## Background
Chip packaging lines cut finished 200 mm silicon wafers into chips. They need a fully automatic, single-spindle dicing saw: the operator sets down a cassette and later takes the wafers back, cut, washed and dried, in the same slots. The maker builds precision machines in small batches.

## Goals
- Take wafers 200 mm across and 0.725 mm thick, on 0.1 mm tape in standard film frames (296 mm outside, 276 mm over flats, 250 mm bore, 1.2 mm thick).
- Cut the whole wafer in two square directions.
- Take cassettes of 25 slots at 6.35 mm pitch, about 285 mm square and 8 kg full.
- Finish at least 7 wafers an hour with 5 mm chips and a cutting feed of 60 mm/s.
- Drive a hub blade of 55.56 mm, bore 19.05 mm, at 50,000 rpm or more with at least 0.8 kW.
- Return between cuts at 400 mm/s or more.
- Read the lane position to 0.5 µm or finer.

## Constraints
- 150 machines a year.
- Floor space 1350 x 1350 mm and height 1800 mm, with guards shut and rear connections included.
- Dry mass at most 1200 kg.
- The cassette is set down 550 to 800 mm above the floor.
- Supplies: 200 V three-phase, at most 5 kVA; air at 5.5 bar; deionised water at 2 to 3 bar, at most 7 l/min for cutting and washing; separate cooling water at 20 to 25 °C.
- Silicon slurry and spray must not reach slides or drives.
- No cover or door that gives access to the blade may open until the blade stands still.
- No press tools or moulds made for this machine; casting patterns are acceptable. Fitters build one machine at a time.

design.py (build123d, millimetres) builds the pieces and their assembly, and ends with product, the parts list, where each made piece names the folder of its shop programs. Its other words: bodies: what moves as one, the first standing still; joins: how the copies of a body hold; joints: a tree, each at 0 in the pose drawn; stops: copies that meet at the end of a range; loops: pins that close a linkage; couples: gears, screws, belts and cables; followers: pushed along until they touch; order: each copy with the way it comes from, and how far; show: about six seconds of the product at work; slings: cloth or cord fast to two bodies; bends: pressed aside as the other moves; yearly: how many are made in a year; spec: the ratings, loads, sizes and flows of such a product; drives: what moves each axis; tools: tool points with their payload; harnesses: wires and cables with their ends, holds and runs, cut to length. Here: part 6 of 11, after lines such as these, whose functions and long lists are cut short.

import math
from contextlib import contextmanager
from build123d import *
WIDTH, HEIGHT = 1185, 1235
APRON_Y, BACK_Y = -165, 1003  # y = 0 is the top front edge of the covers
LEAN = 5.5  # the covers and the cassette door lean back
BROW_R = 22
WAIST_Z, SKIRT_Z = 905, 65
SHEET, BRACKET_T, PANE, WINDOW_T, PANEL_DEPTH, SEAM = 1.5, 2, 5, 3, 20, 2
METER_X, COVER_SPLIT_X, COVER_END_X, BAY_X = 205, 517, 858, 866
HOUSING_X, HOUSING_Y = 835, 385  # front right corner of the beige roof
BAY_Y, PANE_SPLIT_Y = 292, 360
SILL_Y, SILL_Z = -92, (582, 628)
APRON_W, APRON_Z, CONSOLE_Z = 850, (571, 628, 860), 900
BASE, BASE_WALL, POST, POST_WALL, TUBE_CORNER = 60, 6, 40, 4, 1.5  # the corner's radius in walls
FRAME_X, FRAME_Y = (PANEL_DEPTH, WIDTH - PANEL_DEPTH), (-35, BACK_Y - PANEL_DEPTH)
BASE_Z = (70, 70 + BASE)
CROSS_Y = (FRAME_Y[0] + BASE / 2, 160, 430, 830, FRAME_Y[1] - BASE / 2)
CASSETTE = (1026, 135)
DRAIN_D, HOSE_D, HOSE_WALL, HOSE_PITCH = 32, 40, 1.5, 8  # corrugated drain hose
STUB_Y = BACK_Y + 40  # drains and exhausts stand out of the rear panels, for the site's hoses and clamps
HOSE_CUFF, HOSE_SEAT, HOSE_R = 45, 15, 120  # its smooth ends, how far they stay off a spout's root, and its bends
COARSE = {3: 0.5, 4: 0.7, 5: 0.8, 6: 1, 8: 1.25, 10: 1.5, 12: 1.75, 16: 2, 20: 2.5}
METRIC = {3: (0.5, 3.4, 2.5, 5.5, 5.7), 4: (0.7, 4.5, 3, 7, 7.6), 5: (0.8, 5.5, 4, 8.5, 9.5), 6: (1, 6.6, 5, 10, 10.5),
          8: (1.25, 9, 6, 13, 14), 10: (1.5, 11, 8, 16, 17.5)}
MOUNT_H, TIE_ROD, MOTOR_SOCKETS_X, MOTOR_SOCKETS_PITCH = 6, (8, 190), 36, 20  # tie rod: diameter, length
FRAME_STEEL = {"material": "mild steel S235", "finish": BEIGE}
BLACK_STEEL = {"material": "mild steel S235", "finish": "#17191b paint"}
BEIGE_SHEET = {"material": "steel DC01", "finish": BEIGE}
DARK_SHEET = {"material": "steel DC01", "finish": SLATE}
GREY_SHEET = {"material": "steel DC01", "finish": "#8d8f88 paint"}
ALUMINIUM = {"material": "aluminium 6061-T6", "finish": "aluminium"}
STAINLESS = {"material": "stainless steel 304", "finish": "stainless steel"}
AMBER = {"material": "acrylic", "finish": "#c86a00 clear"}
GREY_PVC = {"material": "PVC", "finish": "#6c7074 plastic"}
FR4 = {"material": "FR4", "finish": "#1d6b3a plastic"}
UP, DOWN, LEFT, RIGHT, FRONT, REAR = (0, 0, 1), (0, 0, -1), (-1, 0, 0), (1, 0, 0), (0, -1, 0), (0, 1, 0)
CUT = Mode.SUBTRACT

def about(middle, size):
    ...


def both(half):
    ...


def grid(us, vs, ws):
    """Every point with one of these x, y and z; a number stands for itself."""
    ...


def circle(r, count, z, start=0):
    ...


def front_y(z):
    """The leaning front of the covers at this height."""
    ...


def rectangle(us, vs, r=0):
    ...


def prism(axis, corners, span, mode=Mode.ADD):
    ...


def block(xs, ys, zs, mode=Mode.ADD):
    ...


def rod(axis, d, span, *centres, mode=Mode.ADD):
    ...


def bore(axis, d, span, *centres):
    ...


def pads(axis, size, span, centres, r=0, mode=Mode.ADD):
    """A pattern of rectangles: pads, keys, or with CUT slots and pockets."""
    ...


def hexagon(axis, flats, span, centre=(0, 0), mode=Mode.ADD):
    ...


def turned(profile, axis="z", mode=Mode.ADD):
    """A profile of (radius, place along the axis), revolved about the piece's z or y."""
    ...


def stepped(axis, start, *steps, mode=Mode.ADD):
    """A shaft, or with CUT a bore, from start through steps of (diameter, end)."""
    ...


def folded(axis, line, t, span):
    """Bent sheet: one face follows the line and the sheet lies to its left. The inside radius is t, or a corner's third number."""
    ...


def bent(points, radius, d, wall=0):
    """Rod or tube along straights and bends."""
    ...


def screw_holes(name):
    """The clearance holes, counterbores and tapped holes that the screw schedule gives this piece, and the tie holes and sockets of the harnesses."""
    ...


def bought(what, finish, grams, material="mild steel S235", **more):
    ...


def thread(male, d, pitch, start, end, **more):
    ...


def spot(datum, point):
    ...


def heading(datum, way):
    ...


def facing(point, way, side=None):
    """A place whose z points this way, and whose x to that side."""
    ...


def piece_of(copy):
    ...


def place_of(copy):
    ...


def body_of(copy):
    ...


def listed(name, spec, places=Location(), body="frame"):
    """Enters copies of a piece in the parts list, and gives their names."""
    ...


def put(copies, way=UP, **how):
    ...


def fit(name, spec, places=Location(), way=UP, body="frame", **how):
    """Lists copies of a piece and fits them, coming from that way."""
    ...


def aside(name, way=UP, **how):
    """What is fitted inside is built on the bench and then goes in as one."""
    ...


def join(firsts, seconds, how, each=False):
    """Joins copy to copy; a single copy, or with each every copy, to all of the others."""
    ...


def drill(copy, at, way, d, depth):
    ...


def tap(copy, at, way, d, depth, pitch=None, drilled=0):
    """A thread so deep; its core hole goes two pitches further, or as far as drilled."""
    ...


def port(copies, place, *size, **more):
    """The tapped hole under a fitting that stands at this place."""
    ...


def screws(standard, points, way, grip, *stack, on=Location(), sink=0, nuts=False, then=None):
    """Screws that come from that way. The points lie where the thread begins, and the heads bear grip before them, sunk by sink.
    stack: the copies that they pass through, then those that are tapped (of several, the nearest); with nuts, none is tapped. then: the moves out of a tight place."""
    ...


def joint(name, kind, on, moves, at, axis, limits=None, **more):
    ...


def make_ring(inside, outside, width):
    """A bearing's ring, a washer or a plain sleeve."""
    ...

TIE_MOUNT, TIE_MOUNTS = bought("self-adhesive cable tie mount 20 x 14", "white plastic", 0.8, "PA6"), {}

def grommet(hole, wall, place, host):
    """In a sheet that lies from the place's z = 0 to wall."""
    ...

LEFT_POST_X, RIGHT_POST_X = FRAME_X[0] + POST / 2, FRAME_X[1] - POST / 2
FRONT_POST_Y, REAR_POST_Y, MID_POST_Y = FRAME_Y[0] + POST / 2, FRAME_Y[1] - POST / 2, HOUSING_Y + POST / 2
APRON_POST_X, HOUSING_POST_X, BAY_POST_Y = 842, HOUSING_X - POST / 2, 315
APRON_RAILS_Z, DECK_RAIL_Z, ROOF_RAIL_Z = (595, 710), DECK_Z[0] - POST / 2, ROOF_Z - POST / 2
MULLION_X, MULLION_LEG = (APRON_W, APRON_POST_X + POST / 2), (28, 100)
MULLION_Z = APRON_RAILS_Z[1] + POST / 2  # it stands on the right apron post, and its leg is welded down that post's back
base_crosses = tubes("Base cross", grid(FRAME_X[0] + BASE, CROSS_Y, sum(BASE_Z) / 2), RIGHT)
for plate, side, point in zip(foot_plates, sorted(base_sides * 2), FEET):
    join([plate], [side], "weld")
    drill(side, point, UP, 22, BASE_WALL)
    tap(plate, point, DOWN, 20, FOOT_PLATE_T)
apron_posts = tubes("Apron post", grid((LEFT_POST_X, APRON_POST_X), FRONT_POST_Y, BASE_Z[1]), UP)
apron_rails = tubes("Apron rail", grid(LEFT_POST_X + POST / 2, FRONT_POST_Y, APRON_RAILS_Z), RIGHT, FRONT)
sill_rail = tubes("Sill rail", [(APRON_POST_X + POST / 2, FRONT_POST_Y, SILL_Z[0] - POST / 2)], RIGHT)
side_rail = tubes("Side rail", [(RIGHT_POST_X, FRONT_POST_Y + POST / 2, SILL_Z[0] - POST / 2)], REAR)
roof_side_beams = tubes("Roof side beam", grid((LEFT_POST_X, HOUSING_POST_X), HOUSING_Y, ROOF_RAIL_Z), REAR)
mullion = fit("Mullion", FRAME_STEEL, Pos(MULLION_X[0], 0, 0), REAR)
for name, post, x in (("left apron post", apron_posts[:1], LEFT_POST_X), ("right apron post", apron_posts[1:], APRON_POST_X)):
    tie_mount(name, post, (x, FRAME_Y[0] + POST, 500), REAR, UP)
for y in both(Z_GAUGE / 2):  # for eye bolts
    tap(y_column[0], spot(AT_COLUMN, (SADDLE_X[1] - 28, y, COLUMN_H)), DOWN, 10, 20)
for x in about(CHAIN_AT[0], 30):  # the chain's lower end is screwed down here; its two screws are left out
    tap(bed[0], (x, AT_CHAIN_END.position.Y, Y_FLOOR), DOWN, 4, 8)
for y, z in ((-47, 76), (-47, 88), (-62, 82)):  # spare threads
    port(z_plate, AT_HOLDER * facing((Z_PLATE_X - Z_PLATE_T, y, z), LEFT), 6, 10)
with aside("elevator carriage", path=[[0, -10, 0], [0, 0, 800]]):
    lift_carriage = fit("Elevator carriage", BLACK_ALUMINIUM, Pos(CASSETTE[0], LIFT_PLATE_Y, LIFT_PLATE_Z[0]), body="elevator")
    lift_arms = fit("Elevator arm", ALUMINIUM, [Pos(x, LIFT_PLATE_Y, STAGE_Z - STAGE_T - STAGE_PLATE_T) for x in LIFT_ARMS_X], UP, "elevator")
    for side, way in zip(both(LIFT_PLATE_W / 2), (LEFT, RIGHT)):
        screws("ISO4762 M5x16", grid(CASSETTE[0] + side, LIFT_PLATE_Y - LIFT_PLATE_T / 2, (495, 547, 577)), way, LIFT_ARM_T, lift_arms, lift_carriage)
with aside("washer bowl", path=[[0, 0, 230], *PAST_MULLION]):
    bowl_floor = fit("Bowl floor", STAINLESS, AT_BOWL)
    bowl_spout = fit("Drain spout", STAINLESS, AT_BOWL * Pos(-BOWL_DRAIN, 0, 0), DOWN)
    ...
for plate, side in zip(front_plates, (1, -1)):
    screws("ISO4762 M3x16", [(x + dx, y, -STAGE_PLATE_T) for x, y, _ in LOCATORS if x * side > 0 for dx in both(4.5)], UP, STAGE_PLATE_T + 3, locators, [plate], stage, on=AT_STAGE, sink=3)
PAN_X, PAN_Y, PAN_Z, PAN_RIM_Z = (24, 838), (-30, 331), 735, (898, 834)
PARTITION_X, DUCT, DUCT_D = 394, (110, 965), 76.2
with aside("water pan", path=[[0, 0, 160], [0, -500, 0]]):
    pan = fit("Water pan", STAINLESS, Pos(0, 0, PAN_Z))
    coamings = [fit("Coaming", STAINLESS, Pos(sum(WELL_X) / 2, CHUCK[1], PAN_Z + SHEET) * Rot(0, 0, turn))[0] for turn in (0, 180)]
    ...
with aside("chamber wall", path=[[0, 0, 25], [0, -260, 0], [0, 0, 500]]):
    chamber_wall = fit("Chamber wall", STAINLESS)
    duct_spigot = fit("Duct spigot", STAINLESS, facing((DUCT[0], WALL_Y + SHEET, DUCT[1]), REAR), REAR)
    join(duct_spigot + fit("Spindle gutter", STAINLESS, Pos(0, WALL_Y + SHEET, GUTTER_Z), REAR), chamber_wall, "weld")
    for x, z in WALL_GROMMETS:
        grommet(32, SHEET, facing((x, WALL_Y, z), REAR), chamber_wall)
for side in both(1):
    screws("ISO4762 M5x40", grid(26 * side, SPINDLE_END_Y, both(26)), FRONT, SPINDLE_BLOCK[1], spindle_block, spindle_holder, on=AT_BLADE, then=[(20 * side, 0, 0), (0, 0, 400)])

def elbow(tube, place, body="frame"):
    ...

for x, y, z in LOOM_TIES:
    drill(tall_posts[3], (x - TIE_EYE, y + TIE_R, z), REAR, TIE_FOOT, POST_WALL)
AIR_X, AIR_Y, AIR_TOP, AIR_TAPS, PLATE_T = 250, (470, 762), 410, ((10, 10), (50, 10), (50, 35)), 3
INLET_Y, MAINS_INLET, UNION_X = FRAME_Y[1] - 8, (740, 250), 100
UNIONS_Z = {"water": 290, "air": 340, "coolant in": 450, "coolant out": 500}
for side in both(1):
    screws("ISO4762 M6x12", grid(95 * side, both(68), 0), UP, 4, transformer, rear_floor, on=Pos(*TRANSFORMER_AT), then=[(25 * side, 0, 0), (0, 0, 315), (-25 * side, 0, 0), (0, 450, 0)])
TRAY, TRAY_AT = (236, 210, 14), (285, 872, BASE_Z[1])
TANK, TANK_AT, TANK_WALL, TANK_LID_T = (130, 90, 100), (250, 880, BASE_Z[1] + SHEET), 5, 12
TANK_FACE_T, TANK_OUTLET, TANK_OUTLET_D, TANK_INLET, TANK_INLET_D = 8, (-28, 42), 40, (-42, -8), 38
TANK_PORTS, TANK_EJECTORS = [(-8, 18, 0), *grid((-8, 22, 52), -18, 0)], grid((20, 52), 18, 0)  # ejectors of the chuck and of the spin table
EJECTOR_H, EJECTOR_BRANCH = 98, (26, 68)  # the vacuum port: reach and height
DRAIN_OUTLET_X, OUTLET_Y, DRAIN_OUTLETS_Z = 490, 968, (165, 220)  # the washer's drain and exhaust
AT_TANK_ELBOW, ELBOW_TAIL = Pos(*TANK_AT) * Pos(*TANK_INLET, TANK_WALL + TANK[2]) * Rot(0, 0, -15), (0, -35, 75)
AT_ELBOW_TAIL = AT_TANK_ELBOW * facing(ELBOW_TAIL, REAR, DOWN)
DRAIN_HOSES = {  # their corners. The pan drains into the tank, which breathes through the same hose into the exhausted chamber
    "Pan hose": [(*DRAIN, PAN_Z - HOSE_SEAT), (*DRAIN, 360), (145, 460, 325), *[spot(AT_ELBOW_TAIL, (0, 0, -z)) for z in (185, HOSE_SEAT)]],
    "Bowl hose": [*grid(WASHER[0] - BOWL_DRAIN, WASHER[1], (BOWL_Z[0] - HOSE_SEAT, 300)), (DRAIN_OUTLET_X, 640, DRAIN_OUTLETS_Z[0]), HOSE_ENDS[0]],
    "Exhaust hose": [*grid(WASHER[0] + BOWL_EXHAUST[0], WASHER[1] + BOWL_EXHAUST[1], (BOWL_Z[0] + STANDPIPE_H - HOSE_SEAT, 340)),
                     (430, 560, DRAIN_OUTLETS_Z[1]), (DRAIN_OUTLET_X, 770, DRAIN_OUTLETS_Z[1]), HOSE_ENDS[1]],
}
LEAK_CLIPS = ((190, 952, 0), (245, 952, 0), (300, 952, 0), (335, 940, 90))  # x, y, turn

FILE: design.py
def make_tank_ejector():
    """On a threaded stem, through which it blows; air enters at the top, and vacuum is drawn at the branch toward +y."""
    reach, height = EJECTOR_BRANCH
    with BuildPart() as ejector:
        stepped("z", -7, (8, 8), (6, 16), (13, 34), (11, EJECTOR_H - 18), (13, EJECTOR_H))
        hexagon("z", 12, (0, 7))
        prism("x", rectangle(both(14), (38, 48), 2), both(6.5))
        bore("x", 4.2, both(6.5), *grid(both(9.5), 43, 0))
        rod("y", 9, (0, reach), (0, height))
        rod("y", 13, (10, reach), (0, height))
        stepped("z", -7, (4, height + 4), (1.3, EJECTOR_H - 15), (6, EJECTOR_H), mode=CUT)
        bore("y", 3, (0, reach), (0, height))
        bore("y", 6, (12, reach), (0, height))
    return ejector.part


def make_thumb_screw():
    with BuildPart() as screw:
        turned([(0, -20), (1.6, -20), (2, -19.6), (2, 0), (6, 0), (6, 9.4), (5.4, 10), (0, 10)])
        bore("z", 0.8, (0, 10), *circle(6.1, 24, 0))
    return screw.part


def make_tank_lid():
    with BuildPart() as lid:
        prism("z", rectangle(both(TANK[0] / 2 + 5), both(TANK[1] / 2 + 5), 1), (0, TANK_LID_T))
        bore("z", TANK_INLET_D, (0, TANK_LID_T), TANK_INLET)
        screw_holes("Tank lid")
    return lid.part


def make_tank_elbow():
    with BuildPart() as pipe:
        _, y, z = ELBOW_TAIL
        bent([(0, 0, 0), (0, 0, z), ELBOW_TAIL], 28, TANK_INLET_D - 0.1, 4.5)
        rod("y", DRAIN_D, (y - 45, y), (0, z))
        bore("y", DRAIN_D - 4, (y - 45, y), (0, z))
    return pipe.part


def make_drain_outlet():
    with BuildPart() as pipe:
        turned(rectangle((DRAIN_D / 2 - SHEET, DRAIN_D / 2), (-45, STUB_Y - OUTLET_Y)))
    return pipe.part


def make_outlet_bracket():
    """The drain pipe is welded into its hole, the exhaust pipe into its saddle."""
    low, high = (z - BASE_Z[1] for z in DRAIN_OUTLETS_Z)
    with BuildPart() as bracket:
        folded("x", [(-30, 0), (0, 0), (0, high - 4)], PLATE_T, (-24, 46))
        bore("y", DRAIN_D + 0.2, (-PLATE_T, 0), (0, low), (0, high))
        screw_holes("Outlet bracket")
    return bracket.part


def make_leak_band():
    """Along the tray's rear edge, with a branch beside the tank."""
    with BuildPart() as band:
        block(both(106), both(2.5), (0, 1.5))
        block(about(LEAK_CLIPS[-1][0] - 7 - TRAY_AT[0], 5), (-140, 0), (0, 1.5))
    return band.part


def make_drain_hose(name):
    """It is stretched onto its spouts. Its helical rib is drawn as rings"""
    core = DRAIN_D - 0.5 + 2 * HOSE_WALL
    with BuildLine() as line:
        FilletPolyline(*DRAIN_HOSES[name], radius=HOSE_R)
    path = line.wire()
    rib, cuff = (Pos(0, 0, -width / 2) * make_ring(core - 1, HOSE_D, width) for width in (HOSE_PITCH / 2, HOSE_CUFF))
    ribs, cuffs = range(HOSE_CUFF + HOSE_PITCH, round(path.length) - HOSE_CUFF - HOSE_PITCH // 2, HOSE_PITCH), about(path.length / 2, path.length - HOSE_CUFF)
    with BuildPart() as hose:
        bent(DRAIN_HOSES[name], HOSE_R, core, HOSE_WALL)
        for ring, stations in ((rib, ribs), (cuff, cuffs)):
            with Locations(*[facing(path @ (s / path.length), path % (s / path.length)) for s in stations]):
                add(ring)
    return hose.part


def make_hose_clamp():
    r = HOSE_D / 2
    with BuildPart() as clamp:
        turned(rectangle((r, r + 0.7), both(4.5)))
        rod("x", 8, both(10), (-r - 4.3, 0))
        hexagon("x", 7, (10, 15), (-r - 4.3, 0))
    return clamp.part


def make_leak_clip():
    with BuildPart() as clip:
        prism("z", rectangle(both(5), (-5, 13), 2), (0, 3))
        block(both(5), about(7, 5), (0, 1.5), CUT)
        screw_holes("Leak clip")
    return clip.part


AT_TANK, CLEAR_PVC = Pos(*TANK_AT), {"material": "PVC", "finish": "#8d7f8a clear"}
AT_TANK_LID = AT_TANK * Pos(0, 0, TANK_WALL + TANK[2])

with aside("drain tank", path=[[0, 0, 10], [0, 300, 0]]):
    drip_tray = fit("Drip tray", STAINLESS, Pos(*TRAY_AT))
    leak_band = fit("Leak band", bought("water leak sensing band, two cores", "#8a6a4e plastic", 3, "PVC"), Pos(TRAY_AT[0], LEAK_CLIPS[0][1] + 7, TANK_AT[2]))
    clips = fit("Leak clip", bought("clip for leak sensing band", "white plastic", 0.5, "PA6"), [Pos(x, y, TANK_AT[2]) * Rot(0, 0, turn) for x, y, turn in LEAK_CLIPS])
    join(clips, leak_band, "clamp")
    tank_base = fit("Tank base", CLEAR_PVC, AT_TANK)
    sides = [AT_TANK * Pos(0, 0, TANK_WALL) * Rot(0, 0, turn) for turn in (0, 180)]
    tank_walls = [fit(name, CLEAR_PVC, side * Pos(0, TANK[1] / 2, 0))[0] for name, side in zip(("Tank wall", "Tank back"), sides)]
    tank_ends = fit("Tank end", CLEAR_PVC, [side * Pos(TANK[0] / 2, 0, 0) for side in sides])
    join(tank_walls + tank_ends, tank_base, "glue")
    join(tank_ends, tank_walls, "glue", each=True)
    join(fit("Tank outlet", GREY_PVC, AT_TANK * facing((TANK_OUTLET[0], TANK[1] / 2 - TANK_FACE_T, TANK_OUTLET[1]), REAR), REAR), tank_walls[:1], "glue")
    tank_lid = fit("Tank lid", GREY_PVC, AT_TANK_LID)
    for wall, side in zip(tank_walls, (1, -1)):
        seat = AT_TANK_LID * Pos(37, side * (TANK[1] - TANK_FACE_T) / 2, 0)
        drill(tank_lid[0], seat.position, UP, METRIC[4][1], TANK_LID_T)
        port([wall], seat, 4, 10)
        fit("Thumb screw", bought("knurled thumb screw M4 x 20, head 12", "stainless steel", 10, "stainless steel 304", threads=[thread(True, 4, COARSE[4], (0, 0, 0), (0, 0, -20))]),
            seat * Pos(0, 0, TANK_LID_T), travel=25)
    join(fit("Tank elbow", bought("PVC pipe bend 38 with hose tail 32", "#5c6266 plastic", 75, "PVC"), AT_TANK_ELBOW), tank_lid, "glue")
    for x, y, _ in TANK_PORTS + TANK_EJECTORS:
        port(tank_lid, AT_TANK_LID * Pos(x, y, TANK_LID_T), 8, TANK_LID_T, 1)
    for x, y, _ in TANK_PORTS:
        elbow(6, AT_TANK_LID * Pos(x, y, TANK_LID_T) * Rot(0, 0, 203))
    fit("Tank ejector", bought("in-line vacuum ejector, nozzle 1.3, on a stem M8 x 1", "white plastic", 20, "PBT-GF30", threads=[thread(True, 8, 1, (0, 0, 0), (0, 0, -7))]),
        [AT_TANK_LID * Pos(x, y, TANK_LID_T) * Rot(0, 0, 125) for x, y, _ in TANK_EJECTORS])
screws("ISO7380 M3x12", [(x, y, BASE_Z[1]) for x, y, _ in LEAK_CLIPS], UP, 3 + SHEET, clips, drip_tray, base_crosses, then=[(0, 200, 100)])
screws("ISO4762 M4x16", grid(about(TANK_AT[0] + 30, 50), TANK_AT[1] + 56, BASE_Z[1]), UP, TANK_WALL + SHEET, tank_base, drip_tray, base_crosses, then=[(0, 200, 60)])
screws("ISO4762 M4x8", [(318, 968, BASE_Z[1])], UP, SHEET, drip_tray, base_crosses, then=[(0, 0, 20), (0, 200, 80)])
HOSE_CLAMP = bought("worm-drive hose clamp 32 to 50", "stainless steel", 14, "stainless steel 304")
with aside("outlets", path=[[0, 0, 5], [0, 200, 0]]):
    saddle = fit("Outlet bracket", STAINLESS, Pos(DRAIN_OUTLET_X, OUTLET_Y, BASE_Z[1]))
    outlets = fit("Drain outlet", STAINLESS, [facing(p, REAR, DOWN) for p in grid(DRAIN_OUTLET_X, OUTLET_Y, DRAIN_OUTLETS_Z)], REAR, travel=130)
    join(outlets, saddle, "weld")
screws("ISO4762 M4x8", grid((DRAIN_OUTLET_X + 25, DRAIN_OUTLET_X + 38), OUTLET_Y - 20, BASE_Z[1]), UP, PLATE_T, saddle, base_crosses, then=[(0, 0, 100), (0, 100, 0)])
hose_ends = [(["Tank elbow-1"], AT_ELBOW_TAIL), *[([outlet], place_of(outlet)) for outlet in outlets]]
for name, spout, (outlet, end) in list(zip(DRAIN_HOSES, (pan_spout, bowl_spout, exhaust_spout), hose_ends))[::-1]:  # the exhaust hose lies furthest in
    ways = {"path": [[0, 0, -100], [33, 0, 0], [0, 700, 0]]} if name == "Bowl hose" else {"travel": 60}, {"travel": 60}
    clamps = [fit("Hose clamp", HOSE_CLAMP, place * Pos(0, 0, -2 * HOSE_SEAT), heading(place, DOWN), **way)[0] for place, way in zip((place_of(spout[0]), end), ways)]
    hose = fit(name, bought("corrugated drain hose 32 with smooth cuffs", "#77736a plastic", 350, "TPE", flexible=True), in_place="threaded")
    join(hose, spout + outlet, "press")
    join(clamps, hose, "clamp")
PORTS = {  # diameter, x, z
    "Rear upper panel": [(DUCT_D + 8, *DUCT)],
    "Rear lower panel": [(50, TANK_AT[0] + TANK_OUTLET[0], TANK_AT[2] + TANK_OUTLET[1]), (56, *MAINS_INLET), *[(24, UNION_X, z) for z in UNIONS_Z.values()],
                         *[(40, DRAIN_OUTLET_X, z) for z in DRAIN_OUTLETS_Z]],
}


# ================================================================ controller rack under the apron
RACK_X, RACK_Y, RACK_Z, RACK_T, RACK_FLANGE = (236, 746), (-68, 230), (BASE_Z[1], 425), 2, 18
CARD_CAGE, RACK_BAR_H = (400, 230, 265.9), 24  # subrack 6U to IEC 60297; it passes 3 under the bar
CAGE_PLACES, CAGE_PITCH, CAGE_ROWS = 17, 22, {"A": 234, "B": 184}  # the sockets on its back
GAUGES_X, GAUGE_Y, GAUGE_Z = (200, 247, 294), -132, 700
GAUGE_GROMMET = (86, 652)
RACK_BOARD, BOARD_T, BOARD_CORNER, SPACER_H, TERMINAL_INSET = (100, 60), 1.6, 2, 6, 7
RACK_BOARDS = {name: facing((x, RACK_Y[1] + RACK_T + SPACER_H, 240), REAR, RIGHT) for name, x in (  # on the rack's back, their terminals downward
    ("Valve board", 320),  # switches the sixteen solenoids
    ("Interlock board", 650),  # stop button and guard switches drop the contactor by two relays
    ("Sensing board", 490))}  # tells the controller when the blade touches the chuck
RACK_BOARD_POSTS = grid(both(RACK_BOARD[0] / 2 - 5), both(RACK_BOARD[1] / 2 - 5), -SPACER_H)
VALVE_TERMINALS = {"air": -21.5, "vacuum": 8.5, "water": 28}  # along the board's edge
INTERLOCK_TERMINALS = {"stop button": 28, "driver door": 0, "loading cover": -11, "door": -22, "cutting cover": -33, "contactor": 12}  # in the order of their numbers
SPACER = bought("nylon spacer 3.2 x 6 x 6", "white plastic", 0.14, "PA6")
KNEE_HOLE, APRON_HOLE, APRON_SCREWS_X = (790, 430), (818, -62), (110, 425, 790)


def make_rack():
    with BuildPart() as rack:
        folded("z", [(RACK_X[1] + RACK_FLANGE, RACK_Y[0]), (RACK_X[1], RACK_Y[0]), (RACK_X[1], RACK_Y[1]), (RACK_X[0], RACK_Y[1]), (RACK_X[0], RACK_Y[0]), (RACK_X[0] - RACK_FLANGE, RACK_Y[0])][::-1],
               RACK_T, (RACK_Z[0] + RACK_T, RACK_Z[1]))
        pads("y", (CARD_CAGE[0] + 20, 120), about(RACK_Y[1], 10), [(sum(RACK_X) / 2, RACK_Z[0] + RACK_T + sum(CAGE_ROWS.values()) / 2)], 8, CUT)  # for the card cage's plugs
        screw_holes("Rack")
    return rack.part


def make_rack_plate():
    """Floor and lid of the rack."""
    with BuildPart() as plate:
        block((RACK_X[0] - RACK_T, RACK_X[1] + RACK_T), (RACK_Y[0], RACK_Y[1] + RACK_T), (0, RACK_T))
        pads("z", (5, 60), (0, RACK_T), grid(range(280, 720, 20), 80, 0), 2, CUT)  # vents
        screw_holes("Rack plate")
    return plate.part


def make_rack_cover():
    with BuildPart() as cover:
        prism("y", rectangle((RACK_X[0] - RACK_FLANGE, RACK_X[1] + RACK_FLANGE), (115, RACK_Z[1] - 10), 2), (-RACK_T, 0))
        screw_holes("Rack cover")
    return cover.part


def make_rack_bar():
    with BuildPart() as bar:
        block(RACK_X, (0, 6), (-RACK_BAR_H, 0))
        screw_holes("Rack bar")
    return bar.part


def make_card_cage():
    w, d, h = CARD_CAGE
    with BuildPart() as cage:
        block(both(w / 2), (0, d), (0, h))
        block(both(w / 2 + 16), (0, d), (0, 2))
        pads("y", (38, h - 24), (-2.5, 0), grid(range(-160, 161, 40), h / 2, 0))  # the cards' front plates
        pads("y", (12, 52), (-12, 0), grid(range(-160, 161, 40), h / 2, 0), 3)
        screw_holes("Card cage")
    return cage.part


def make_rack_board(name):
    with BuildPart() as board:
        pads("z", RACK_BOARD, (0, BOARD_T), [(0, 0)], BOARD_CORNER)
        screw_holes(name)
    return board.part


def make_board_support():
    """Its split, barbed ends snap into the rack's wall and into the board."""
    r, low, high = METRIC[3][1] / 2 - 0.05, -RACK_T, SPACER_H + BOARD_T
    with BuildPart() as support:
        turned([(0, low - 3), (r - 0.5, low - 3), (r + 0.4, low), (r, low), (r, 0), (3, 0), (3, SPACER_H), (r, SPACER_H), (r, high), (r + 0.4, high), (r - 0.5, high + 3), (0, high + 3)])
        for span in ((low - 3, 2), (SPACER_H - 2, high + 3)):
            block(both(0.6), both(3), span, CUT)
    return support.part


def make_gauge_panel():
    """Its back shuts the slot between the apron's rails, so that a hand behind the flap can't reach the X slide"""
    with BuildPart() as panel:
        prism("y", rectangle((FRAME_X[0] + POST, APRON_POST_X - POST / 2), (APRON_RAILS_Z[0] - 10, PAN_Z), 2), (FRAME_Y[0] - SHEET, FRAME_Y[0]))
        folded("x", [(FRAME_Y[0], PAN_Z), (FRAME_Y[0], GAUGE_Z + 45), (GAUGE_Y, GAUGE_Z + 45), (GAUGE_Y, GAUGE_Z - 23)], SHEET, (130, 400))
        pads("y", (36, 36), (GAUGE_Y, GAUGE_Y + SHEET), grid(GAUGES_X, GAUGE_Z, 0), mode=CUT)
        screw_holes("Gauge panel")
    return panel.part


def make_pressure_switch():
    with BuildPart() as gauge:
        prism("y", rectangle(both(20), both(20), 2), (-5, 0))
        side = [(17.9, 0), (17.9, SHEET), (18.5, SHEET), (17.9, 8), (17.9, 30)]
        prism("z", side + [(-x, y) for x, y in side[::-1]], both(17.9))
        block(both(16.9), (0, 30), both(16.9), CUT)
        block(both(15), (-5, -4), (-4, 14), CUT)  # display
    return gauge.part


def make_knee_panel():
    with BuildPart() as panel:
        left, right, top = RACK_X[0] - 5, RACK_X[1] + 5, RACK_Z[1] + 5
        prism("y", [(FRAME_X[0], BASE_Z[0]), (left, BASE_Z[0]), (left, top), (right, top), (right, BASE_Z[0]), (APRON_POST_X + POST / 2, BASE_Z[0]),
                    (APRON_POST_X + POST / 2, APRON_Z[0] - 6), (FRAME_X[0], APRON_Z[0] - 6)], (-SHEET, 0))
        pads("y", (16, 40), (-SHEET, 0), grid(APRON_SCREWS_X, APRON_Z[0] - 6, 0), 4, CUT)
        screw_holes("Knee panel")
    return panel.part


with aside("rack", FRONT, travel=350):
    rack_floor = fit("Rack plate", DARK_SHEET, Pos(0, 0, RACK_Z[0]))
    rack = fit("Rack", DARK_SHEET)
    rack_bar = fit("Rack bar", BLACK_STEEL, Pos(0, RACK_Y[0], RACK_Z[1]))
    join(rack_floor + rack_bar + fit("Rack plate", DARK_SHEET, Pos(0, 0, RACK_Z[1])), rack, "weld")
screws("ISO4762 M6x12", grid((RACK_X[0] + 14, RACK_X[1] - 14), CROSS_Y[0], RACK_Z[0]), UP, RACK_T, rack_floor, base_crosses, then=[(0, -350, 0)])  # the card cage's four screws hold it as well
for name, place in RACK_BOARDS.items():
    way_out, seats = [(0, 20, 0), (-800, 0, 0)], [place * Pos(*p) for p in RACK_BOARD_POSTS]
    supports = fit("Board support", bought(f"snap-in board support {SPACER_H} high for holes of {METRIC[3][1]}", "white plastic", 0.3, "PA6", flexible=True), seats, path=way_out)
    board = fit(name, FR4, place, path=way_out)
    for seat in seats:
        drill(rack[0], seat.position, FRONT, METRIC[3][1], RACK_T)
        drill(board[0], spot(seat, (0, 0, SPACER_H + BOARD_T)), FRONT, METRIC[3][1], SPACER_H + BOARD_T)
    join(supports, rack + board, "snap", each=True)
card_cage = fit("Card cage", bought("VME card cage 6U with supply 100 V 200 W, fans, processor, motion, vision and input cards", "aluminium", 12000), Pos(sum(RACK_X) / 2, -30, RACK_Z[0] + RACK_T), FRONT, travel=300)
screws("ISO4762 M5x16", grid(about(sum(RACK_X) / 2, CARD_CAGE[0] + 18), CROSS_Y[:2], RACK_Z[0]), UP, RACK_T + 2, card_cage, rack_floor, base_crosses, then=[(0, 0, 10), (0, -350, 0)])
knee_panel = fit("Knee panel", BEIGE_SHEET, Pos(0, FRAME_Y[0], 0), path=[[0, -5, 0], [0, 0, 370], [0, -200, 0]])
screws("ISO7380 M4x10", grid((LEFT_POST_X, APRON_POST_X), FRAME_Y[0], (170, 520)), FRONT, SHEET, knee_panel, apron_posts)
grommet(32, SHEET, facing((KNEE_HOLE[0], FRAME_Y[0], KNEE_HOLE[1]), FRONT), knee_panel)  # the keypad's cables
rack_cover = fit("Rack cover", BEIGE_SHEET, Pos(0, RACK_Y[0], 0), FRONT)
screws("ISO4762 M4x8", grid((RACK_X[0] - 11, RACK_X[1] + 11), RACK_Y[0], (142, 215, 298)), FRONT, RACK_T, rack_cover, rack)
screws("ISO4762 M4x8", grid((260, 400, 590, 726), RACK_Y[0], RACK_Z[1] - RACK_BAR_H + 5), FRONT, RACK_T, rack_cover, rack_bar)
gauge_panel = fit("Gauge panel", GREY_SHEET, Location(), FRONT)
screws("ISO7380 M4x10", [*grid((80, 760), FRAME_Y[0], APRON_RAILS_Z[1]), (420, FRAME_Y[0], APRON_RAILS_Z[0])], FRONT, SHEET, gauge_panel, apron_rails)
grommet(32, SHEET, facing((GAUGE_GROMMET[0], FRAME_Y[0], GAUGE_GROMMET[1]), FRONT), gauge_panel)
join(fit("Pressure switch", bought("snap-in digital pressure switch 24 V, -1 to 10 bar, 40 x 40", "#2a2c2e plastic", 25, "PC-ABS"), [Pos(x, GAUGE_Y, GAUGE_Z) for x in GAUGES_X], FRONT), gauge_panel, "snap")


# ================================================================ apron with keypad and emergency stop
FLAP_X, FLAP_Z, FLAP_PIVOT, FLAP_WINDOW = (110, 790), (650, 815), (APRON_Y + 8, 660), ((128, 405), (683, 798))
APRON_FLOOR_Z, APRON_KNEE_Y, NOSE_R = APRON_RAILS_Z[0] - POST / 2 - SHEET, -86, 30
AMBER_X, KEYPAD_X, KEYPAD_Y, KEYPAD_T, STOP_BUTTON = (142, 464), (468, 757), (-133, -45), 6, (800, -86)
KEY, KEY_PITCH, KEY_ROWS, BOARD_Z = (15, 12), 17, (-112, -96, -80, -62), CONSOLE_Z - SPACER_H - BOARD_T
KEY_WINDOW, KEY_WINDOW_R, KEYPAD_CHAMFER = (KEY[0] + 0.6, KEY[1] + 0.6), 1.6, 1
KEYS = {  # x, row
    "White key": [(x + KEY_PITCH * k, row) for x, n in ((605, 5), (695, 3)) for k in range(n) for row in range(4)][:-1] + [(548, 3), (565, 3), (565, 1), (505, 0), (522, 0)],
    "Grey key": [(488 + KEY_PITCH * k, row) for k in range(3) for row in range(4) if row or not k] + [(548, 1), (582, 1), (565, 0), (565, 2)],
    "Red key": [(582, 3), (729, 3)],
}
KEY_PLACES = [(x, KEY_ROWS[row]) for keys in KEYS.values() for x, row in keys]
KEY_MODULES_X = sorted({x for x, _ in KEYS["White key"] if all((x, row) in KEYS["White key"] for row in range(len(KEY_ROWS)))})  # a full column of white keys is bought as one module
BOARD_POSTS, KEYPAD_PLUG = ((496.5, -71), (546, -113), (585, -79), (647.5, -71), (744, -112), (744, -62)), (684, -87)


def make_apron():
    with BuildPart() as apron:
        folded("x", [(APRON_Y + 22, APRON_Z[2]), (APRON_Y, APRON_Z[2]), (APRON_Y, APRON_Z[1]), (APRON_KNEE_Y, APRON_FLOOR_Z), (0, APRON_FLOOR_Z)], SHEET, (SHEET, APRON_W - SHEET))
        prism("y", rectangle(FLAP_X, FLAP_Z, 1), (APRON_Y, APRON_Y + SHEET), CUT)
        pads("z", (2 * POST + 4, 2 * POST), about(APRON_FLOOR_Z, 10), grid((FRAME_X[0], APRON_POST_X + POST / 2), FRAME_Y[0] + POST, 0), mode=CUT)
        screw_holes("Apron")
    return apron.part


def make_apron_cheek():
    with BuildPart() as cheek:
        prism("x", [(FRAME_Y[0], APRON_Z[2]), (APRON_Y, APRON_Z[2], 3), (APRON_Y, APRON_Z[1], 3), (APRON_KNEE_Y, APRON_FLOOR_Z, 3), (FRAME_Y[0], APRON_FLOOR_Z)], (0, SHEET))
    return cheek.part


def make_flap():
    with BuildPart() as flap:
        left, right = FLAP_X[0] + SEAM, FLAP_X[1] - SEAM
        folded("z", [(left, APRON_Y + 17), (left, APRON_Y), (right, APRON_Y), (right, APRON_Y + 17)], SHEET, (FLAP_Z[0] + SEAM, FLAP_Z[1] - SEAM))
        prism("y", rectangle(*FLAP_WINDOW, 3), (APRON_Y, APRON_Y + SHEET), CUT)
        bore("x", 6.2, FLAP_X, FLAP_PIVOT)
    return flap.part


def make_flap_window():
    with BuildPart() as pane:
        prism("y", rectangle(*((a - 8, b + 8) for a, b in FLAP_WINDOW), 3), (0, WINDOW_T))
    return pane.part


def make_flap_lug():
    with BuildPart() as lug:
        block(both(5), (APRON_Y + SHEET - FLAP_PIVOT[0], 8), both(10))
        screw_holes("Flap lug")
    return lug.part


def make_flap_stop():
    with BuildPart() as tab:
        folded("x", [(0, 28), (0, 14), (3, 2), (3, -14)], SHEET, both(12))
    return tab.part


def make_disc(d, height):
    with BuildPart() as disc:
        rod("z", d, (0, height))
    return disc.part


def make_console():
    with BuildPart() as console:
        folded("x", [(FRAME_Y[0], CONSOLE_Z), (APRON_Y, CONSOLE_Z, NOSE_R - SHEET), (APRON_Y, APRON_Z[2]), (APRON_Y + 22, APRON_Z[2])], SHEET, (SHEET, APRON_W - SHEET))
        top = (CONSOLE_Z - SHEET, CONSOLE_Z)
        prism("z", [(AMBER_X[0] + 20, -48, 4), (AMBER_X[0] + 130, -125, 4), (AMBER_X[1] - 14, -125, 4), (AMBER_X[1] - 14, -48, 4)], top, CUT)
        prism("z", rectangle((KEYPAD_X[0] + 8, KEYPAD_X[1] - 6), (KEYPAD_Y[0] + 12, KEYPAD_Y[1] - 7), 2), top, CUT)
        bore("z", 22.3, top, STOP_BUTTON)
        screw_holes("Console")
    return console.part


def make_console_cap():
    with BuildPart() as cap:
        prism("x", [(FRAME_Y[0], CONSOLE_Z), (APRON_Y, CONSOLE_Z, NOSE_R), (APRON_Y, APRON_Z[2], 3), (FRAME_Y[0], APRON_Z[2])], (0, SHEET))
    return cap.part


def make_console_bar():
    with BuildPart() as bar:
        block((PAN_X[0], APRON_W - 10), (-15, 0), (-20, 0))
        screw_holes("Console bar")
    return bar.part


def make_console_window():
    with BuildPart() as pane:
        folded("x", [(APRON_Y, APRON_Z[2] + 1), (APRON_Y, CONSOLE_Z, NOSE_R), (FRAME_Y[0], CONSOLE_Z)], WINDOW_T, AMBER_X)
        screw_holes("Console window")
    return pane.part


def make_keypad_plate():
    with BuildPart() as plate:
        prism("z", rectangle(KEYPAD_X, KEYPAD_Y, 4), (0, KEYPAD_T))
        chamfer(plate.edges().group_by(Axis.Z)[-1], KEYPAD_CHAMFER)
        pads("z", KEY_WINDOW, (0, KEYPAD_T), KEY_PLACES, KEY_WINDOW_R, CUT)
        screw_holes("Keypad plate")
    return plate.part


def make_keypad_board():
    with BuildPart() as board:
        prism("z", rectangle((KEYPAD_X[0] + 9, KEYPAD_X[1] - 7), (KEYPAD_Y[0] + 13, KEYPAD_Y[1] - 8), BOARD_CORNER), (0, BOARD_T))
        screw_holes("Keypad board")
    return board.part


def make_key():
    with BuildPart() as key:
        block(both(5), both(5), (0, 8))
        prism("z", rectangle(both(KEY[0] / 2), both(KEY[1] / 2), 1.5), (8, 13.5))
    return key.part


def make_key_module():
    key = make_key()
    with BuildPart() as module:
        block(both(5), (KEY_ROWS[0], KEY_ROWS[-1]), (0, 2))
        with Locations(*grid(0, KEY_ROWS, 0)):
            add(key)
    return module.part


def make_stop_switch():
    with BuildPart() as switch:
        stepped("z", -42, (21, -12), (22, 1), (28, 16))
        bore("z", 14.1, (-10, 16))
        screw_holes("Stop switch")
    return switch.part


def make_stop_button():
    with BuildPart() as button:
        turned([(0, -5), (7, -5), (7, 20), (13, 20), (14.5, 31), (20, 32), (20, 38, 3), (12, 41), (0, 42)])
    return button.part


def leaning(x, z):
    """A place on the leaning front: z points out of it, y up along it."""
    return Pos(x, front_y(z), z) * Rot(90 - LEAN, 0, 0)


STOP_SWITCH = "emergency stop button 22, mushroom 40, turn to release, two NC contacts"
SHOULDER_SCREW = bought("shoulder screw 6 x 4, M5", "stainless steel", 5, "stainless steel 304", threads=[thread(True, 5, 0.8, (0, 0, 0), (0, 0, -9))])

with aside("apron", FRONT, travel=200):
    apron = fit("Apron", BEIGE_SHEET)
    for x, way in ((0, LEFT), (APRON_W - SHEET, RIGHT)):
        join(fit("Apron cheek", BEIGE_SHEET, Pos(x, 0, 0), way), apron, "weld")
    lugs_x = (FLAP_X[0] + SEAM - 0.5, FLAP_X[1] - SEAM + 0.5)
    flap_lugs = fit("Flap lug", FRAME_STEEL, [Pos(lugs_x[0] - 5, *FLAP_PIVOT), Pos(lugs_x[1] + 5, *FLAP_PIVOT)], REAR, travel=150)
    join(flap_lugs, apron, "weld")
    tap(flap_lugs[0], (lugs_x[0], *FLAP_PIVOT), LEFT, 5, 10)
    flap_stop = fit("Flap stop", BEIGE_SHEET, Pos(sum(FLAP_X) / 2, APRON_Y + SHEET, FLAP_Z[1] - 4), REAR, travel=150)
    join(flap_stop, apron, "weld")
    grommet(32, SHEET, Pos(*APRON_HOLE, APRON_FLOOR_Z), apron)
    flap_magnet = fit("Flap magnet", {"bought": "MAGNET 10x3"}, facing((sum(FLAP_X) / 2, APRON_Y + SHEET, FLAP_Z[1] - 11), REAR), FRONT)
    join(flap_magnet, flap_stop, "glue")
    with aside("flap", FRONT):
        flap = fit("Flap", BEIGE_SHEET, body="flap")
        join(fit("Flap window", {"material": "acrylic", "finish": "#6f716c clear"}, Pos(0, APRON_Y + SHEET, 0), REAR, "flap"), flap, "glue")
    for x, way in zip(lugs_x, (RIGHT, LEFT)):
        fit("Flap pivot", SHOULDER_SCREW, facing((x, *FLAP_PIVOT), way), path=[[20 * way[0], 0, 0], [0, 200, 0]])
    with aside("console"):
        console = fit("Console", GREY_SHEET)
        for x, way in ((0, LEFT), (APRON_W - SHEET, RIGHT)):
            join(fit("Console cap", GREY_SHEET, Pos(x, 0, 0), way), console, "weld")
        console_bar = fit("Console bar", {**FRAME_STEEL, "finish": GREY_SHEET["finish"]}, Pos(0, PAN_Y[0], CONSOLE_Z - SHEET), DOWN)
        join(console_bar, console, "weld")
        with aside("keypad"):
            keypad_board = fit("Keypad board", FR4, Pos(0, 0, BOARD_Z))
            for (name, keys), colour in zip(KEYS.items(), ("#dfe6e4", "#5b6160", "#d8432c")):
                join(fit(name, bought("key switch 10 x 10 with cap 15 x 12", colour + " plastic", 2, "ABS"),
                         [Pos(x, KEY_ROWS[row], BOARD_Z + BOARD_T) for x, row in keys if x not in KEY_MODULES_X]), keypad_board, "solder")
            join(fit("Key module", bought("module of four key switches 10 x 10 with caps 15 x 12", "#dfe6e4 plastic", 9, "ABS"), [Pos(x, 0, BOARD_Z + BOARD_T) for x in KEY_MODULES_X]), keypad_board, "solder")
            fit("Board spacer", SPACER, [Pos(*p, BOARD_Z + BOARD_T) for p in BOARD_POSTS])
            keypad_plate = fit("Keypad plate", {**ALUMINIUM, "finish": "#464b4a paint"}, Pos(0, 0, CONSOLE_Z))
            screws("ISO7380 M3x12", [(*p, CONSOLE_Z) for p in BOARD_POSTS], DOWN, CONSOLE_Z - BOARD_Z, keypad_board, keypad_plate)
        screws("ISO7380 M3x6", grid((490, 612, 735), KEYPAD_Y[0] + 6, CONSOLE_Z), DOWN, SHEET, console, keypad_plate)
        console_window = fit("Console window", AMBER)
        screws("ISO7380 M3x12", grid((AMBER_X[0] + 15, AMBER_X[1] - 15), -41, CONSOLE_Z - SHEET), UP, WINDOW_T + SHEET, console_window, console, console_bar)
        at_stop = Pos(*STOP_BUTTON, CONSOLE_Z)
        fit("Stop legend", bought("legend ring 54 x 22", "#e9e3a8 plastic", 2, "ABS"), at_stop)
        put(listed("Stop switch", bought(STOP_SWITCH, "black plastic", 30, "PA6", threads=[thread(True, 22, 1, (0, 0, 0), (0, 0, -12))]), at_stop)
            + listed("Stop button", bought(STOP_SWITCH, "#d9262c plastic", 18, "PA6"), at_stop, "stop button"))
        fit("Stop nut", bought("panel nut M22 x 1", "black plastic", 2, "PA6", threads=[thread(False, 22, 1, (0, 0, 0), (0, 0, 6))]), at_stop * Pos(0, 0, -SHEET - 6), DOWN)
    screws("ISO7380 M4x10", grid((60, 410, 760), APRON_Y + 13, APRON_Z[2] + SHEET), DOWN, 2 * SHEET, apron, console, nuts=True, then=[(0, 250, -60)])
screws("ISO4762 M6x12", grid(APRON_SCREWS_X, FRONT_POST_Y, APRON_FLOOR_Z + SHEET), DOWN, SHEET, apron, apron_rails, then=[(0, -250, -20)])
screws("ISO7380 M4x10", grid((200, 650), PAN_Y[0], CONSOLE_Z - 12), REAR, SHEET, pan, console_bar, then=[(0, 0, 400)])
joint("flap", "hinge", "frame", "flap", (FLAP_X[0] + SEAM, *FLAP_PIVOT), RIGHT, (0, 102), holds_by=flap_magnet + flap)
joint("stop button", "slide", "frame", "stop button", (*STOP_BUTTON, CONSOLE_Z + 5), UP, (-4, 0))


# ================================================================ sill, cassette door and amber hood
DOOR_X, DOOR_Z, STRIP_W, STRIP_T, STRIP_TOP = (BAY_X, WIDTH - PANE - 1), 630, 20, 3, 1172
DOOR_HINGES_Z, DOOR_HANDLE, HINGE_L, DOOR_SWING = (685, 1120), (897, 808, 190), 62, 110
SIDE_X, HOOD_Z = (WIDTH - PANE, WIDTH), HEIGHT - PANE
SWITCH, KEEPER_H, COVER_SWITCH_Z, DOOR_SWITCH_Z, DOOR_CATCH_Z = (13, 36), 8, 1090, 1150, 988
DOOR_LOCK_Z, LOCK_EYE = 945, (8, 36, 23)  # the eye on the door: thick, long, deep
LOCK_Z, LOCK_DEPTH, LOCK_L, LOCK_BOLT_D, LOCK_BOLT_Z, LOCK_STROKE = 1030, 19, 42, 8, (16, 67), 11
GUARD_PAIRS = {"Guard switch": ("coded magnetic safety switch 24 V, two contacts, range 12", "Switch magnet", "coded magnet for a guard", 2),  # what it is, its counterpart, and the gap between them
               "Door catch": ("side-fixing magnet catch 30 N", "Door keeper", "steel keeper for a magnet catch", 0)}


def front_edge(offset, *heights):
    return [(front_y(z) + offset, z) for z in heights]


def make_sill():
    with BuildPart() as sill:
        folded("x", [(FRAME_Y[0], SILL_Z[0] - 34), (FRAME_Y[0], SILL_Z[1] - SEAM), (SILL_Y, SILL_Z[1] - SEAM, 32), (SILL_Y, SILL_Z[0])], SHEET, (BAY_X + SHEET, WIDTH - SHEET))
        block((FRAME_X[1] - 27, WIDTH), (SILL_Y + 34, 0), (500, 700), CUT)
        screw_holes("Sill")
    return sill.part


def make_sill_cap():
    with BuildPart() as cap:
        prism("x", [(FRAME_Y[0], SILL_Z[0]), (FRAME_Y[0], SILL_Z[1] - SEAM), (SILL_Y, SILL_Z[1] - SEAM, 32 + SHEET), (SILL_Y, SILL_Z[0])], (0, SHEET))
    return cap.part


def make_pane_angle():
    with BuildPart() as angle:
        folded("y", [(-40, 0), (0, 0), (0, 26)], PLATE_T, (-56, BAY_Y - 2))
        block((-6, 0), (-56, -18), (0, 26), CUT)
        screw_holes("Pane angle")
    return angle.part


def make_door_post():
    with BuildPart() as post:
        prism("x", front_edge(7, STRIP_TOP, SILL_Z[0] + 3) + front_edge(39, SILL_Z[0] + 3, STRIP_TOP), (-10, 0))
        screw_holes("Door post")
    return post.part


def make_front_side_pane():
    with BuildPart() as pane:
        prism("x", [(0, HEIGHT, BROW_R), *front_edge(0, STRIP_TOP), *front_edge(16, STRIP_TOP, SILL_Z[1]), (FRAME_Y[0] + SEAM, SILL_Z[1]), (FRAME_Y[0] + SEAM, SILL_Z[0] + 1),
                    (BAY_Y, SILL_Z[0] + 1), (BAY_Y, WAIST_Z, 3), (PANE_SPLIT_Y - 1, WAIST_Z), (PANE_SPLIT_Y - 1, HEIGHT)], (0, PANE))
        screw_holes("Front side pane")
    return pane.part


def make_rear_side_pane():
    with BuildPart() as pane:
        block((0, PANE), (PANE_SPLIT_Y + 1, BACK_Y), (WAIST_Z, HEIGHT))
        screw_holes("Rear side pane")
    return pane.part


def make_back_pane():
    with BuildPart() as pane:
        block((HOUSING_X + SEAM, SIDE_X[0]), (-PANE, 0), (WAIST_Z, HOOD_Z))
    return pane.part


def make_front_roof_pane():
    with BuildPart() as pane:
        block((COVER_END_X, SIDE_X[0]), (BROW_R + 2, PANE_SPLIT_Y - 1), (0, PANE))
        screw_holes("Front roof pane")
    return pane.part


def make_rear_roof_pane():
    with BuildPart() as pane:
        prism("z", [(COVER_END_X, PANE_SPLIT_Y + 1), (SIDE_X[0], PANE_SPLIT_Y + 1), (SIDE_X[0], BACK_Y), (HOUSING_X + SEAM, BACK_Y), (HOUSING_X + SEAM, HOUSING_Y + SEAM),
                    (COVER_END_X, HOUSING_Y + SEAM)], (0, PANE))
        screw_holes("Rear roof pane")
    return pane.part


def make_roof_ledge():
    with BuildPart() as ledge:
        folded("y", [(45, 0), (0, 0), (0, -32)], PLATE_T, (HOUSING_Y + 5, FRAME_Y[1]))
        block((25, 45), (300, HOUSING_Y + 5), (-PLATE_T, 0))
        screw_holes("Roof ledge")
    return ledge.part


def make_mullion():
    """A steel post behind the seam of loading cover and door, for their locks and switches; its leg goes down behind the apron post"""
    heel, sole = FRAME_Y[0] + POST, MULLION_Z - MULLION_LEG[1]
    with BuildPart() as mullion:
        prism("x", [(heel, sole), (heel, MULLION_Z), (-24, MULLION_Z), *front_edge(7, WAIST_Z + 8, 1200), (BROW_R + 4, HOOD_Z), (40, HOOD_Z), *front_edge(39, 1190, LOCK_Z),
                    (heel + MULLION_LEG[0], MULLION_Z), (heel + MULLION_LEG[0], sole)], (0, MULLION_X[1] - MULLION_X[0]))
        screw_holes("Mullion")
    return mullion.part


def make_lock_eye():
    """Cemented behind the door's free edge; about the lock's bolt, with the door toward +z"""
    (t, length, depth), door = LOCK_EYE, LOCK_DEPTH - PANE
    with BuildPart() as eye:
        prism("x", [(-length / 2, door), (-length / 2, door - depth, 8), (length / 2, door - depth, 8), (length / 2, door)], (0, t))
        bore("x", LOCK_BOLT_D + 1, (0, t))
    return eye.part


def make_corner_bracket():
    """One stiffens the front hood's corner; the other carries the rear hood's outer side on the driver bay"""
    with BuildPart() as bracket:
        folded("y", [(0, -22), (0, 0), (-31, 0)], BRACKET_T, both(30))
        screw_holes("Corner bracket")
    return bracket.part


def make_cassette_door():
    with BuildPart() as door:
        folded("x", [(BROW_R, HEIGHT), (0, HEIGHT, BROW_R - PANE), *front_edge(0, DOOR_Z)], PANE, DOOR_X)
        screw_holes("Cassette door")
    return door.part


def make_hinge_strip():
    with BuildPart() as strip:
        block((-STRIP_W, 0), (0, STRIP_TOP - DOOR_Z + 2), (0, STRIP_T))
        screw_holes("Hinge strip")
    return strip.part


def make_door_hinge(fixed):
    """Weld-on hinge along y; the fixed half has the pin and the outer knuckles."""
    fifth = HINGE_L / 5
    with BuildPart() as half:
        block(*(((-5, -2), both(HINGE_L / 2), (-15, -3)) if fixed else ((-6, -3), both(1.5 * fifth - 0.2), (0, STRIP_T))))
        bore("y", 10.4, both(HINGE_L / 2))
        for k in (-2, 0, 2) if fixed else (-1, 1):
            rod("y", 10, about(k * fifth, fifth - 0.4))
            block(*(((-5, -2), about(k * fifth, fifth - 0.4), (-8, 0)) if fixed else ((-6, -3), about(k * fifth, fifth - 0.4), (0, STRIP_T))))
        if fixed:  # the lug that stops the open door
            with Locations(Rot(0, DOOR_SWING, 0)):
                block((-9, 0), both(fifth / 2 - 0.2), (STRIP_T, STRIP_T + 2.5))
        rod("y", 5 if fixed else 5.1, both(HINGE_L / 2 - 0.2), mode=Mode.ADD if fixed else CUT)
    return half.part


def make_handle(name, pitch, d):
    with BuildPart() as handle:
        bent([(-pitch / 2, 0, 0), (-pitch / 2, 0, 40), (pitch / 2, 0, 40), (pitch / 2, 0, 0)], 24, d)
        screw_holes(name)
    return handle.part


def make_tie_mount():
    with BuildPart() as mount:
        block(both(10), both(7), (0, 2))
        block(both(4), both(4), (2, MOUNT_H))
        block(both(2.5), both(4), (2, 4), CUT)
    return mount.part


def make_switch_block(name, height):
    """The case of a guard switch or catch, or of its counterpart."""
    with BuildPart() as case:
        pads("z", SWITCH, (0, height), [(0, 0)], 1)
        screw_holes(name)
    return case.part


def guard_case(kind, place, post):
    case = fit(kind, bought(GUARD_PAIRS[kind][0], "black plastic", 12, "PBT-GF30"), place, heading(place, UP), travel=20)
    screws("ISO4762 M3x16", grid(0, both(11), 0), UP, SWITCH[0] - 1, case, post, on=place, sink=1)
    return case


def behind_front(kind, x, side, z, post):
    """A switch or catch behind the leaning front, on the face of a post at x that looks to this side; gives it, and the place of its counterpart."""
    place = leaning(x, z) * Pos(0, 0, -PANE - KEEPER_H - SWITCH[0] / 2 - GUARD_PAIRS[kind][3]) * Rot(0, 90 * side, 0)
    return guard_case(kind, place, post), leaning(x + 11 * side, z) * Pos(0, 0, -PANE) * Rot(0, 180, 0)


def counterpart(case, place, guard):
    """The magnet or keeper that is cemented to the guard; gives the pair."""
    name, what = GUARD_PAIRS[piece_of(case[0])][1:3]
    loose = fit(name, bought(what, "black plastic", 8), place, heading(place, UP), body_of(guard[0]), travel=450)
    join(loose, guard, "glue")
    return case + loose


def handle(name, pitch, place, pane, body):
    grip = fit(name, bought(f"bow handle {pitch}, two M6 inserts", "#17181a plastic", round(0.4 * pitch), "PA6-GF30"), place, heading(place, UP), body)
    screws("ISO4762 M6x12", grid(both(pitch / 2), 0, 0), DOWN, PANE, pane, grip, on=place)


door_switch, door_magnet = (behind_front(kind, MULLION_X[1], 1, z, mullion) for kind, z in (("Guard switch", DOOR_SWITCH_Z), ("Door catch", DOOR_CATCH_Z)))
cover_switches = {"Loading cover": behind_front("Guard switch", MULLION_X[0], -1, COVER_SWITCH_Z, mullion)}
with aside("door and post", RIGHT, travel=400):
    pane_angle = fit("Pane angle", BLACK_STEEL, Pos(SIDE_X[0], 0, SILL_Z[0]))
    door_post = fit("Door post", BLACK_STEEL, Pos(SIDE_X[0], 0, 0))
    join(door_post, pane_angle, "weld")
    hinge_places, WELD_HINGE = [leaning(WIDTH, z) for z in DOOR_HINGES_Z], bought("stainless weld-on hinge 62 x 10 with stop", "stainless steel", 30, "stainless steel 304")
    hinge_pins = listed("Door hinge pin", WELD_HINGE, hinge_places)
    hinge_eyes = listed("Door hinge eye", {**WELD_HINGE, "grams": 12}, hinge_places, "door")
    for pair in zip(hinge_pins, hinge_eyes):
        put(pair, RIGHT)
    hinge_strip = fit("Hinge strip", BLACK_STEEL, leaning(DOOR_X[1], DOOR_Z), LEFT, "door")
    join(hinge_pins, door_post, "weld")
    join(hinge_eyes, hinge_strip, "weld")
    door = fit("Cassette door", AMBER, Location(), LEFT, "door")
    screws("ISO7380 M4x10", grid(6 - STRIP_W, (30, 190, 350, 510), 0), DOWN, PANE, door, hinge_strip, on=leaning(DOOR_X[1], DOOR_Z))
    handle("Door handle", DOOR_HANDLE[2], leaning(*DOOR_HANDLE[:2]) * Rot(0, 0, 90), door, "door")
    join(fit("Tie mount", TIE_MOUNT, [leaning(x, 1109) for x in about(CASSETTE[0], 78)], FRONT, "door"), door, "glue")
    counterpart(*door_switch, door)
    door_catch = counterpart(*door_magnet, door)
    join(fit("Lock eye", AMBER, leaning(DOOR_X[0], DOOR_LOCK_Z) * Pos(0, 0, -LOCK_DEPTH), REAR, "door"), door, "glue")
screws("ISO4762 M5x16", grid(RIGHT_POST_X + 5, (40, 250), SILL_Z[0]), UP, 3, pane_angle, side_rail, then=[(0, 0, 25), (200, 0, 0)])
with aside("sill", FRONT):
    sill = fit("Sill", GREY_SHEET)
    for x, way in ((BAY_X, LEFT), (WIDTH - SHEET, RIGHT)):
        join(fit("Sill cap", GREY_SHEET, Pos(x, 0, 0), way), sill, "weld")
screws("ISO7380 M4x10", grid((900, 1100), FRAME_Y[0], SILL_Z[0] - POST / 2), FRONT, SHEET, sill, sill_rail)
roof_ledge = fit("Roof ledge", BEIGE_SHEET, Pos(HOUSING_X, 0, HOOD_Z))
screws("ISO4762 M5x16", grid(HOUSING_X, (450, 900), ROOF_RAIL_Z - 2), RIGHT, 3, roof_ledge, roof_side_beams)
with aside("front hood", RIGHT, travel=400):
    front_side_pane = fit("Front side pane", AMBER, Pos(SIDE_X[0], 0, 0))
    front_roof_pane = fit("Front roof pane", AMBER, Pos(0, 0, HOOD_Z))
    join(front_roof_pane + fit("Tie mount", TIE_MOUNT, facing((WIDTH, 182, 1010), RIGHT, REAR), RIGHT), front_side_pane, "glue")
    corner_bracket = fit("Corner bracket", STAINLESS, Pos(SIDE_X[0], 95, HOOD_Z), DOWN)
    screws("ISO7380 M4x10", grid(SIDE_X[0], about(95, 36), HOOD_Z - 13), RIGHT, PANE, front_side_pane, corner_bracket)
screws("ISO7380 M4x10", [(SIDE_X[0], y, z) for y, z in front_edge(28, 760, 1040)], RIGHT, PANE, front_side_pane, door_post)
screws("ISO7380 M4x10", grid(SIDE_X[0], (20, 265), SILL_Z[0] + 16), RIGHT, PANE, front_side_pane, pane_angle)
screws("ISO7380 M4x10", [(HOUSING_X + 35, 320, HOOD_Z)], UP, PANE, front_roof_pane, roof_ledge)
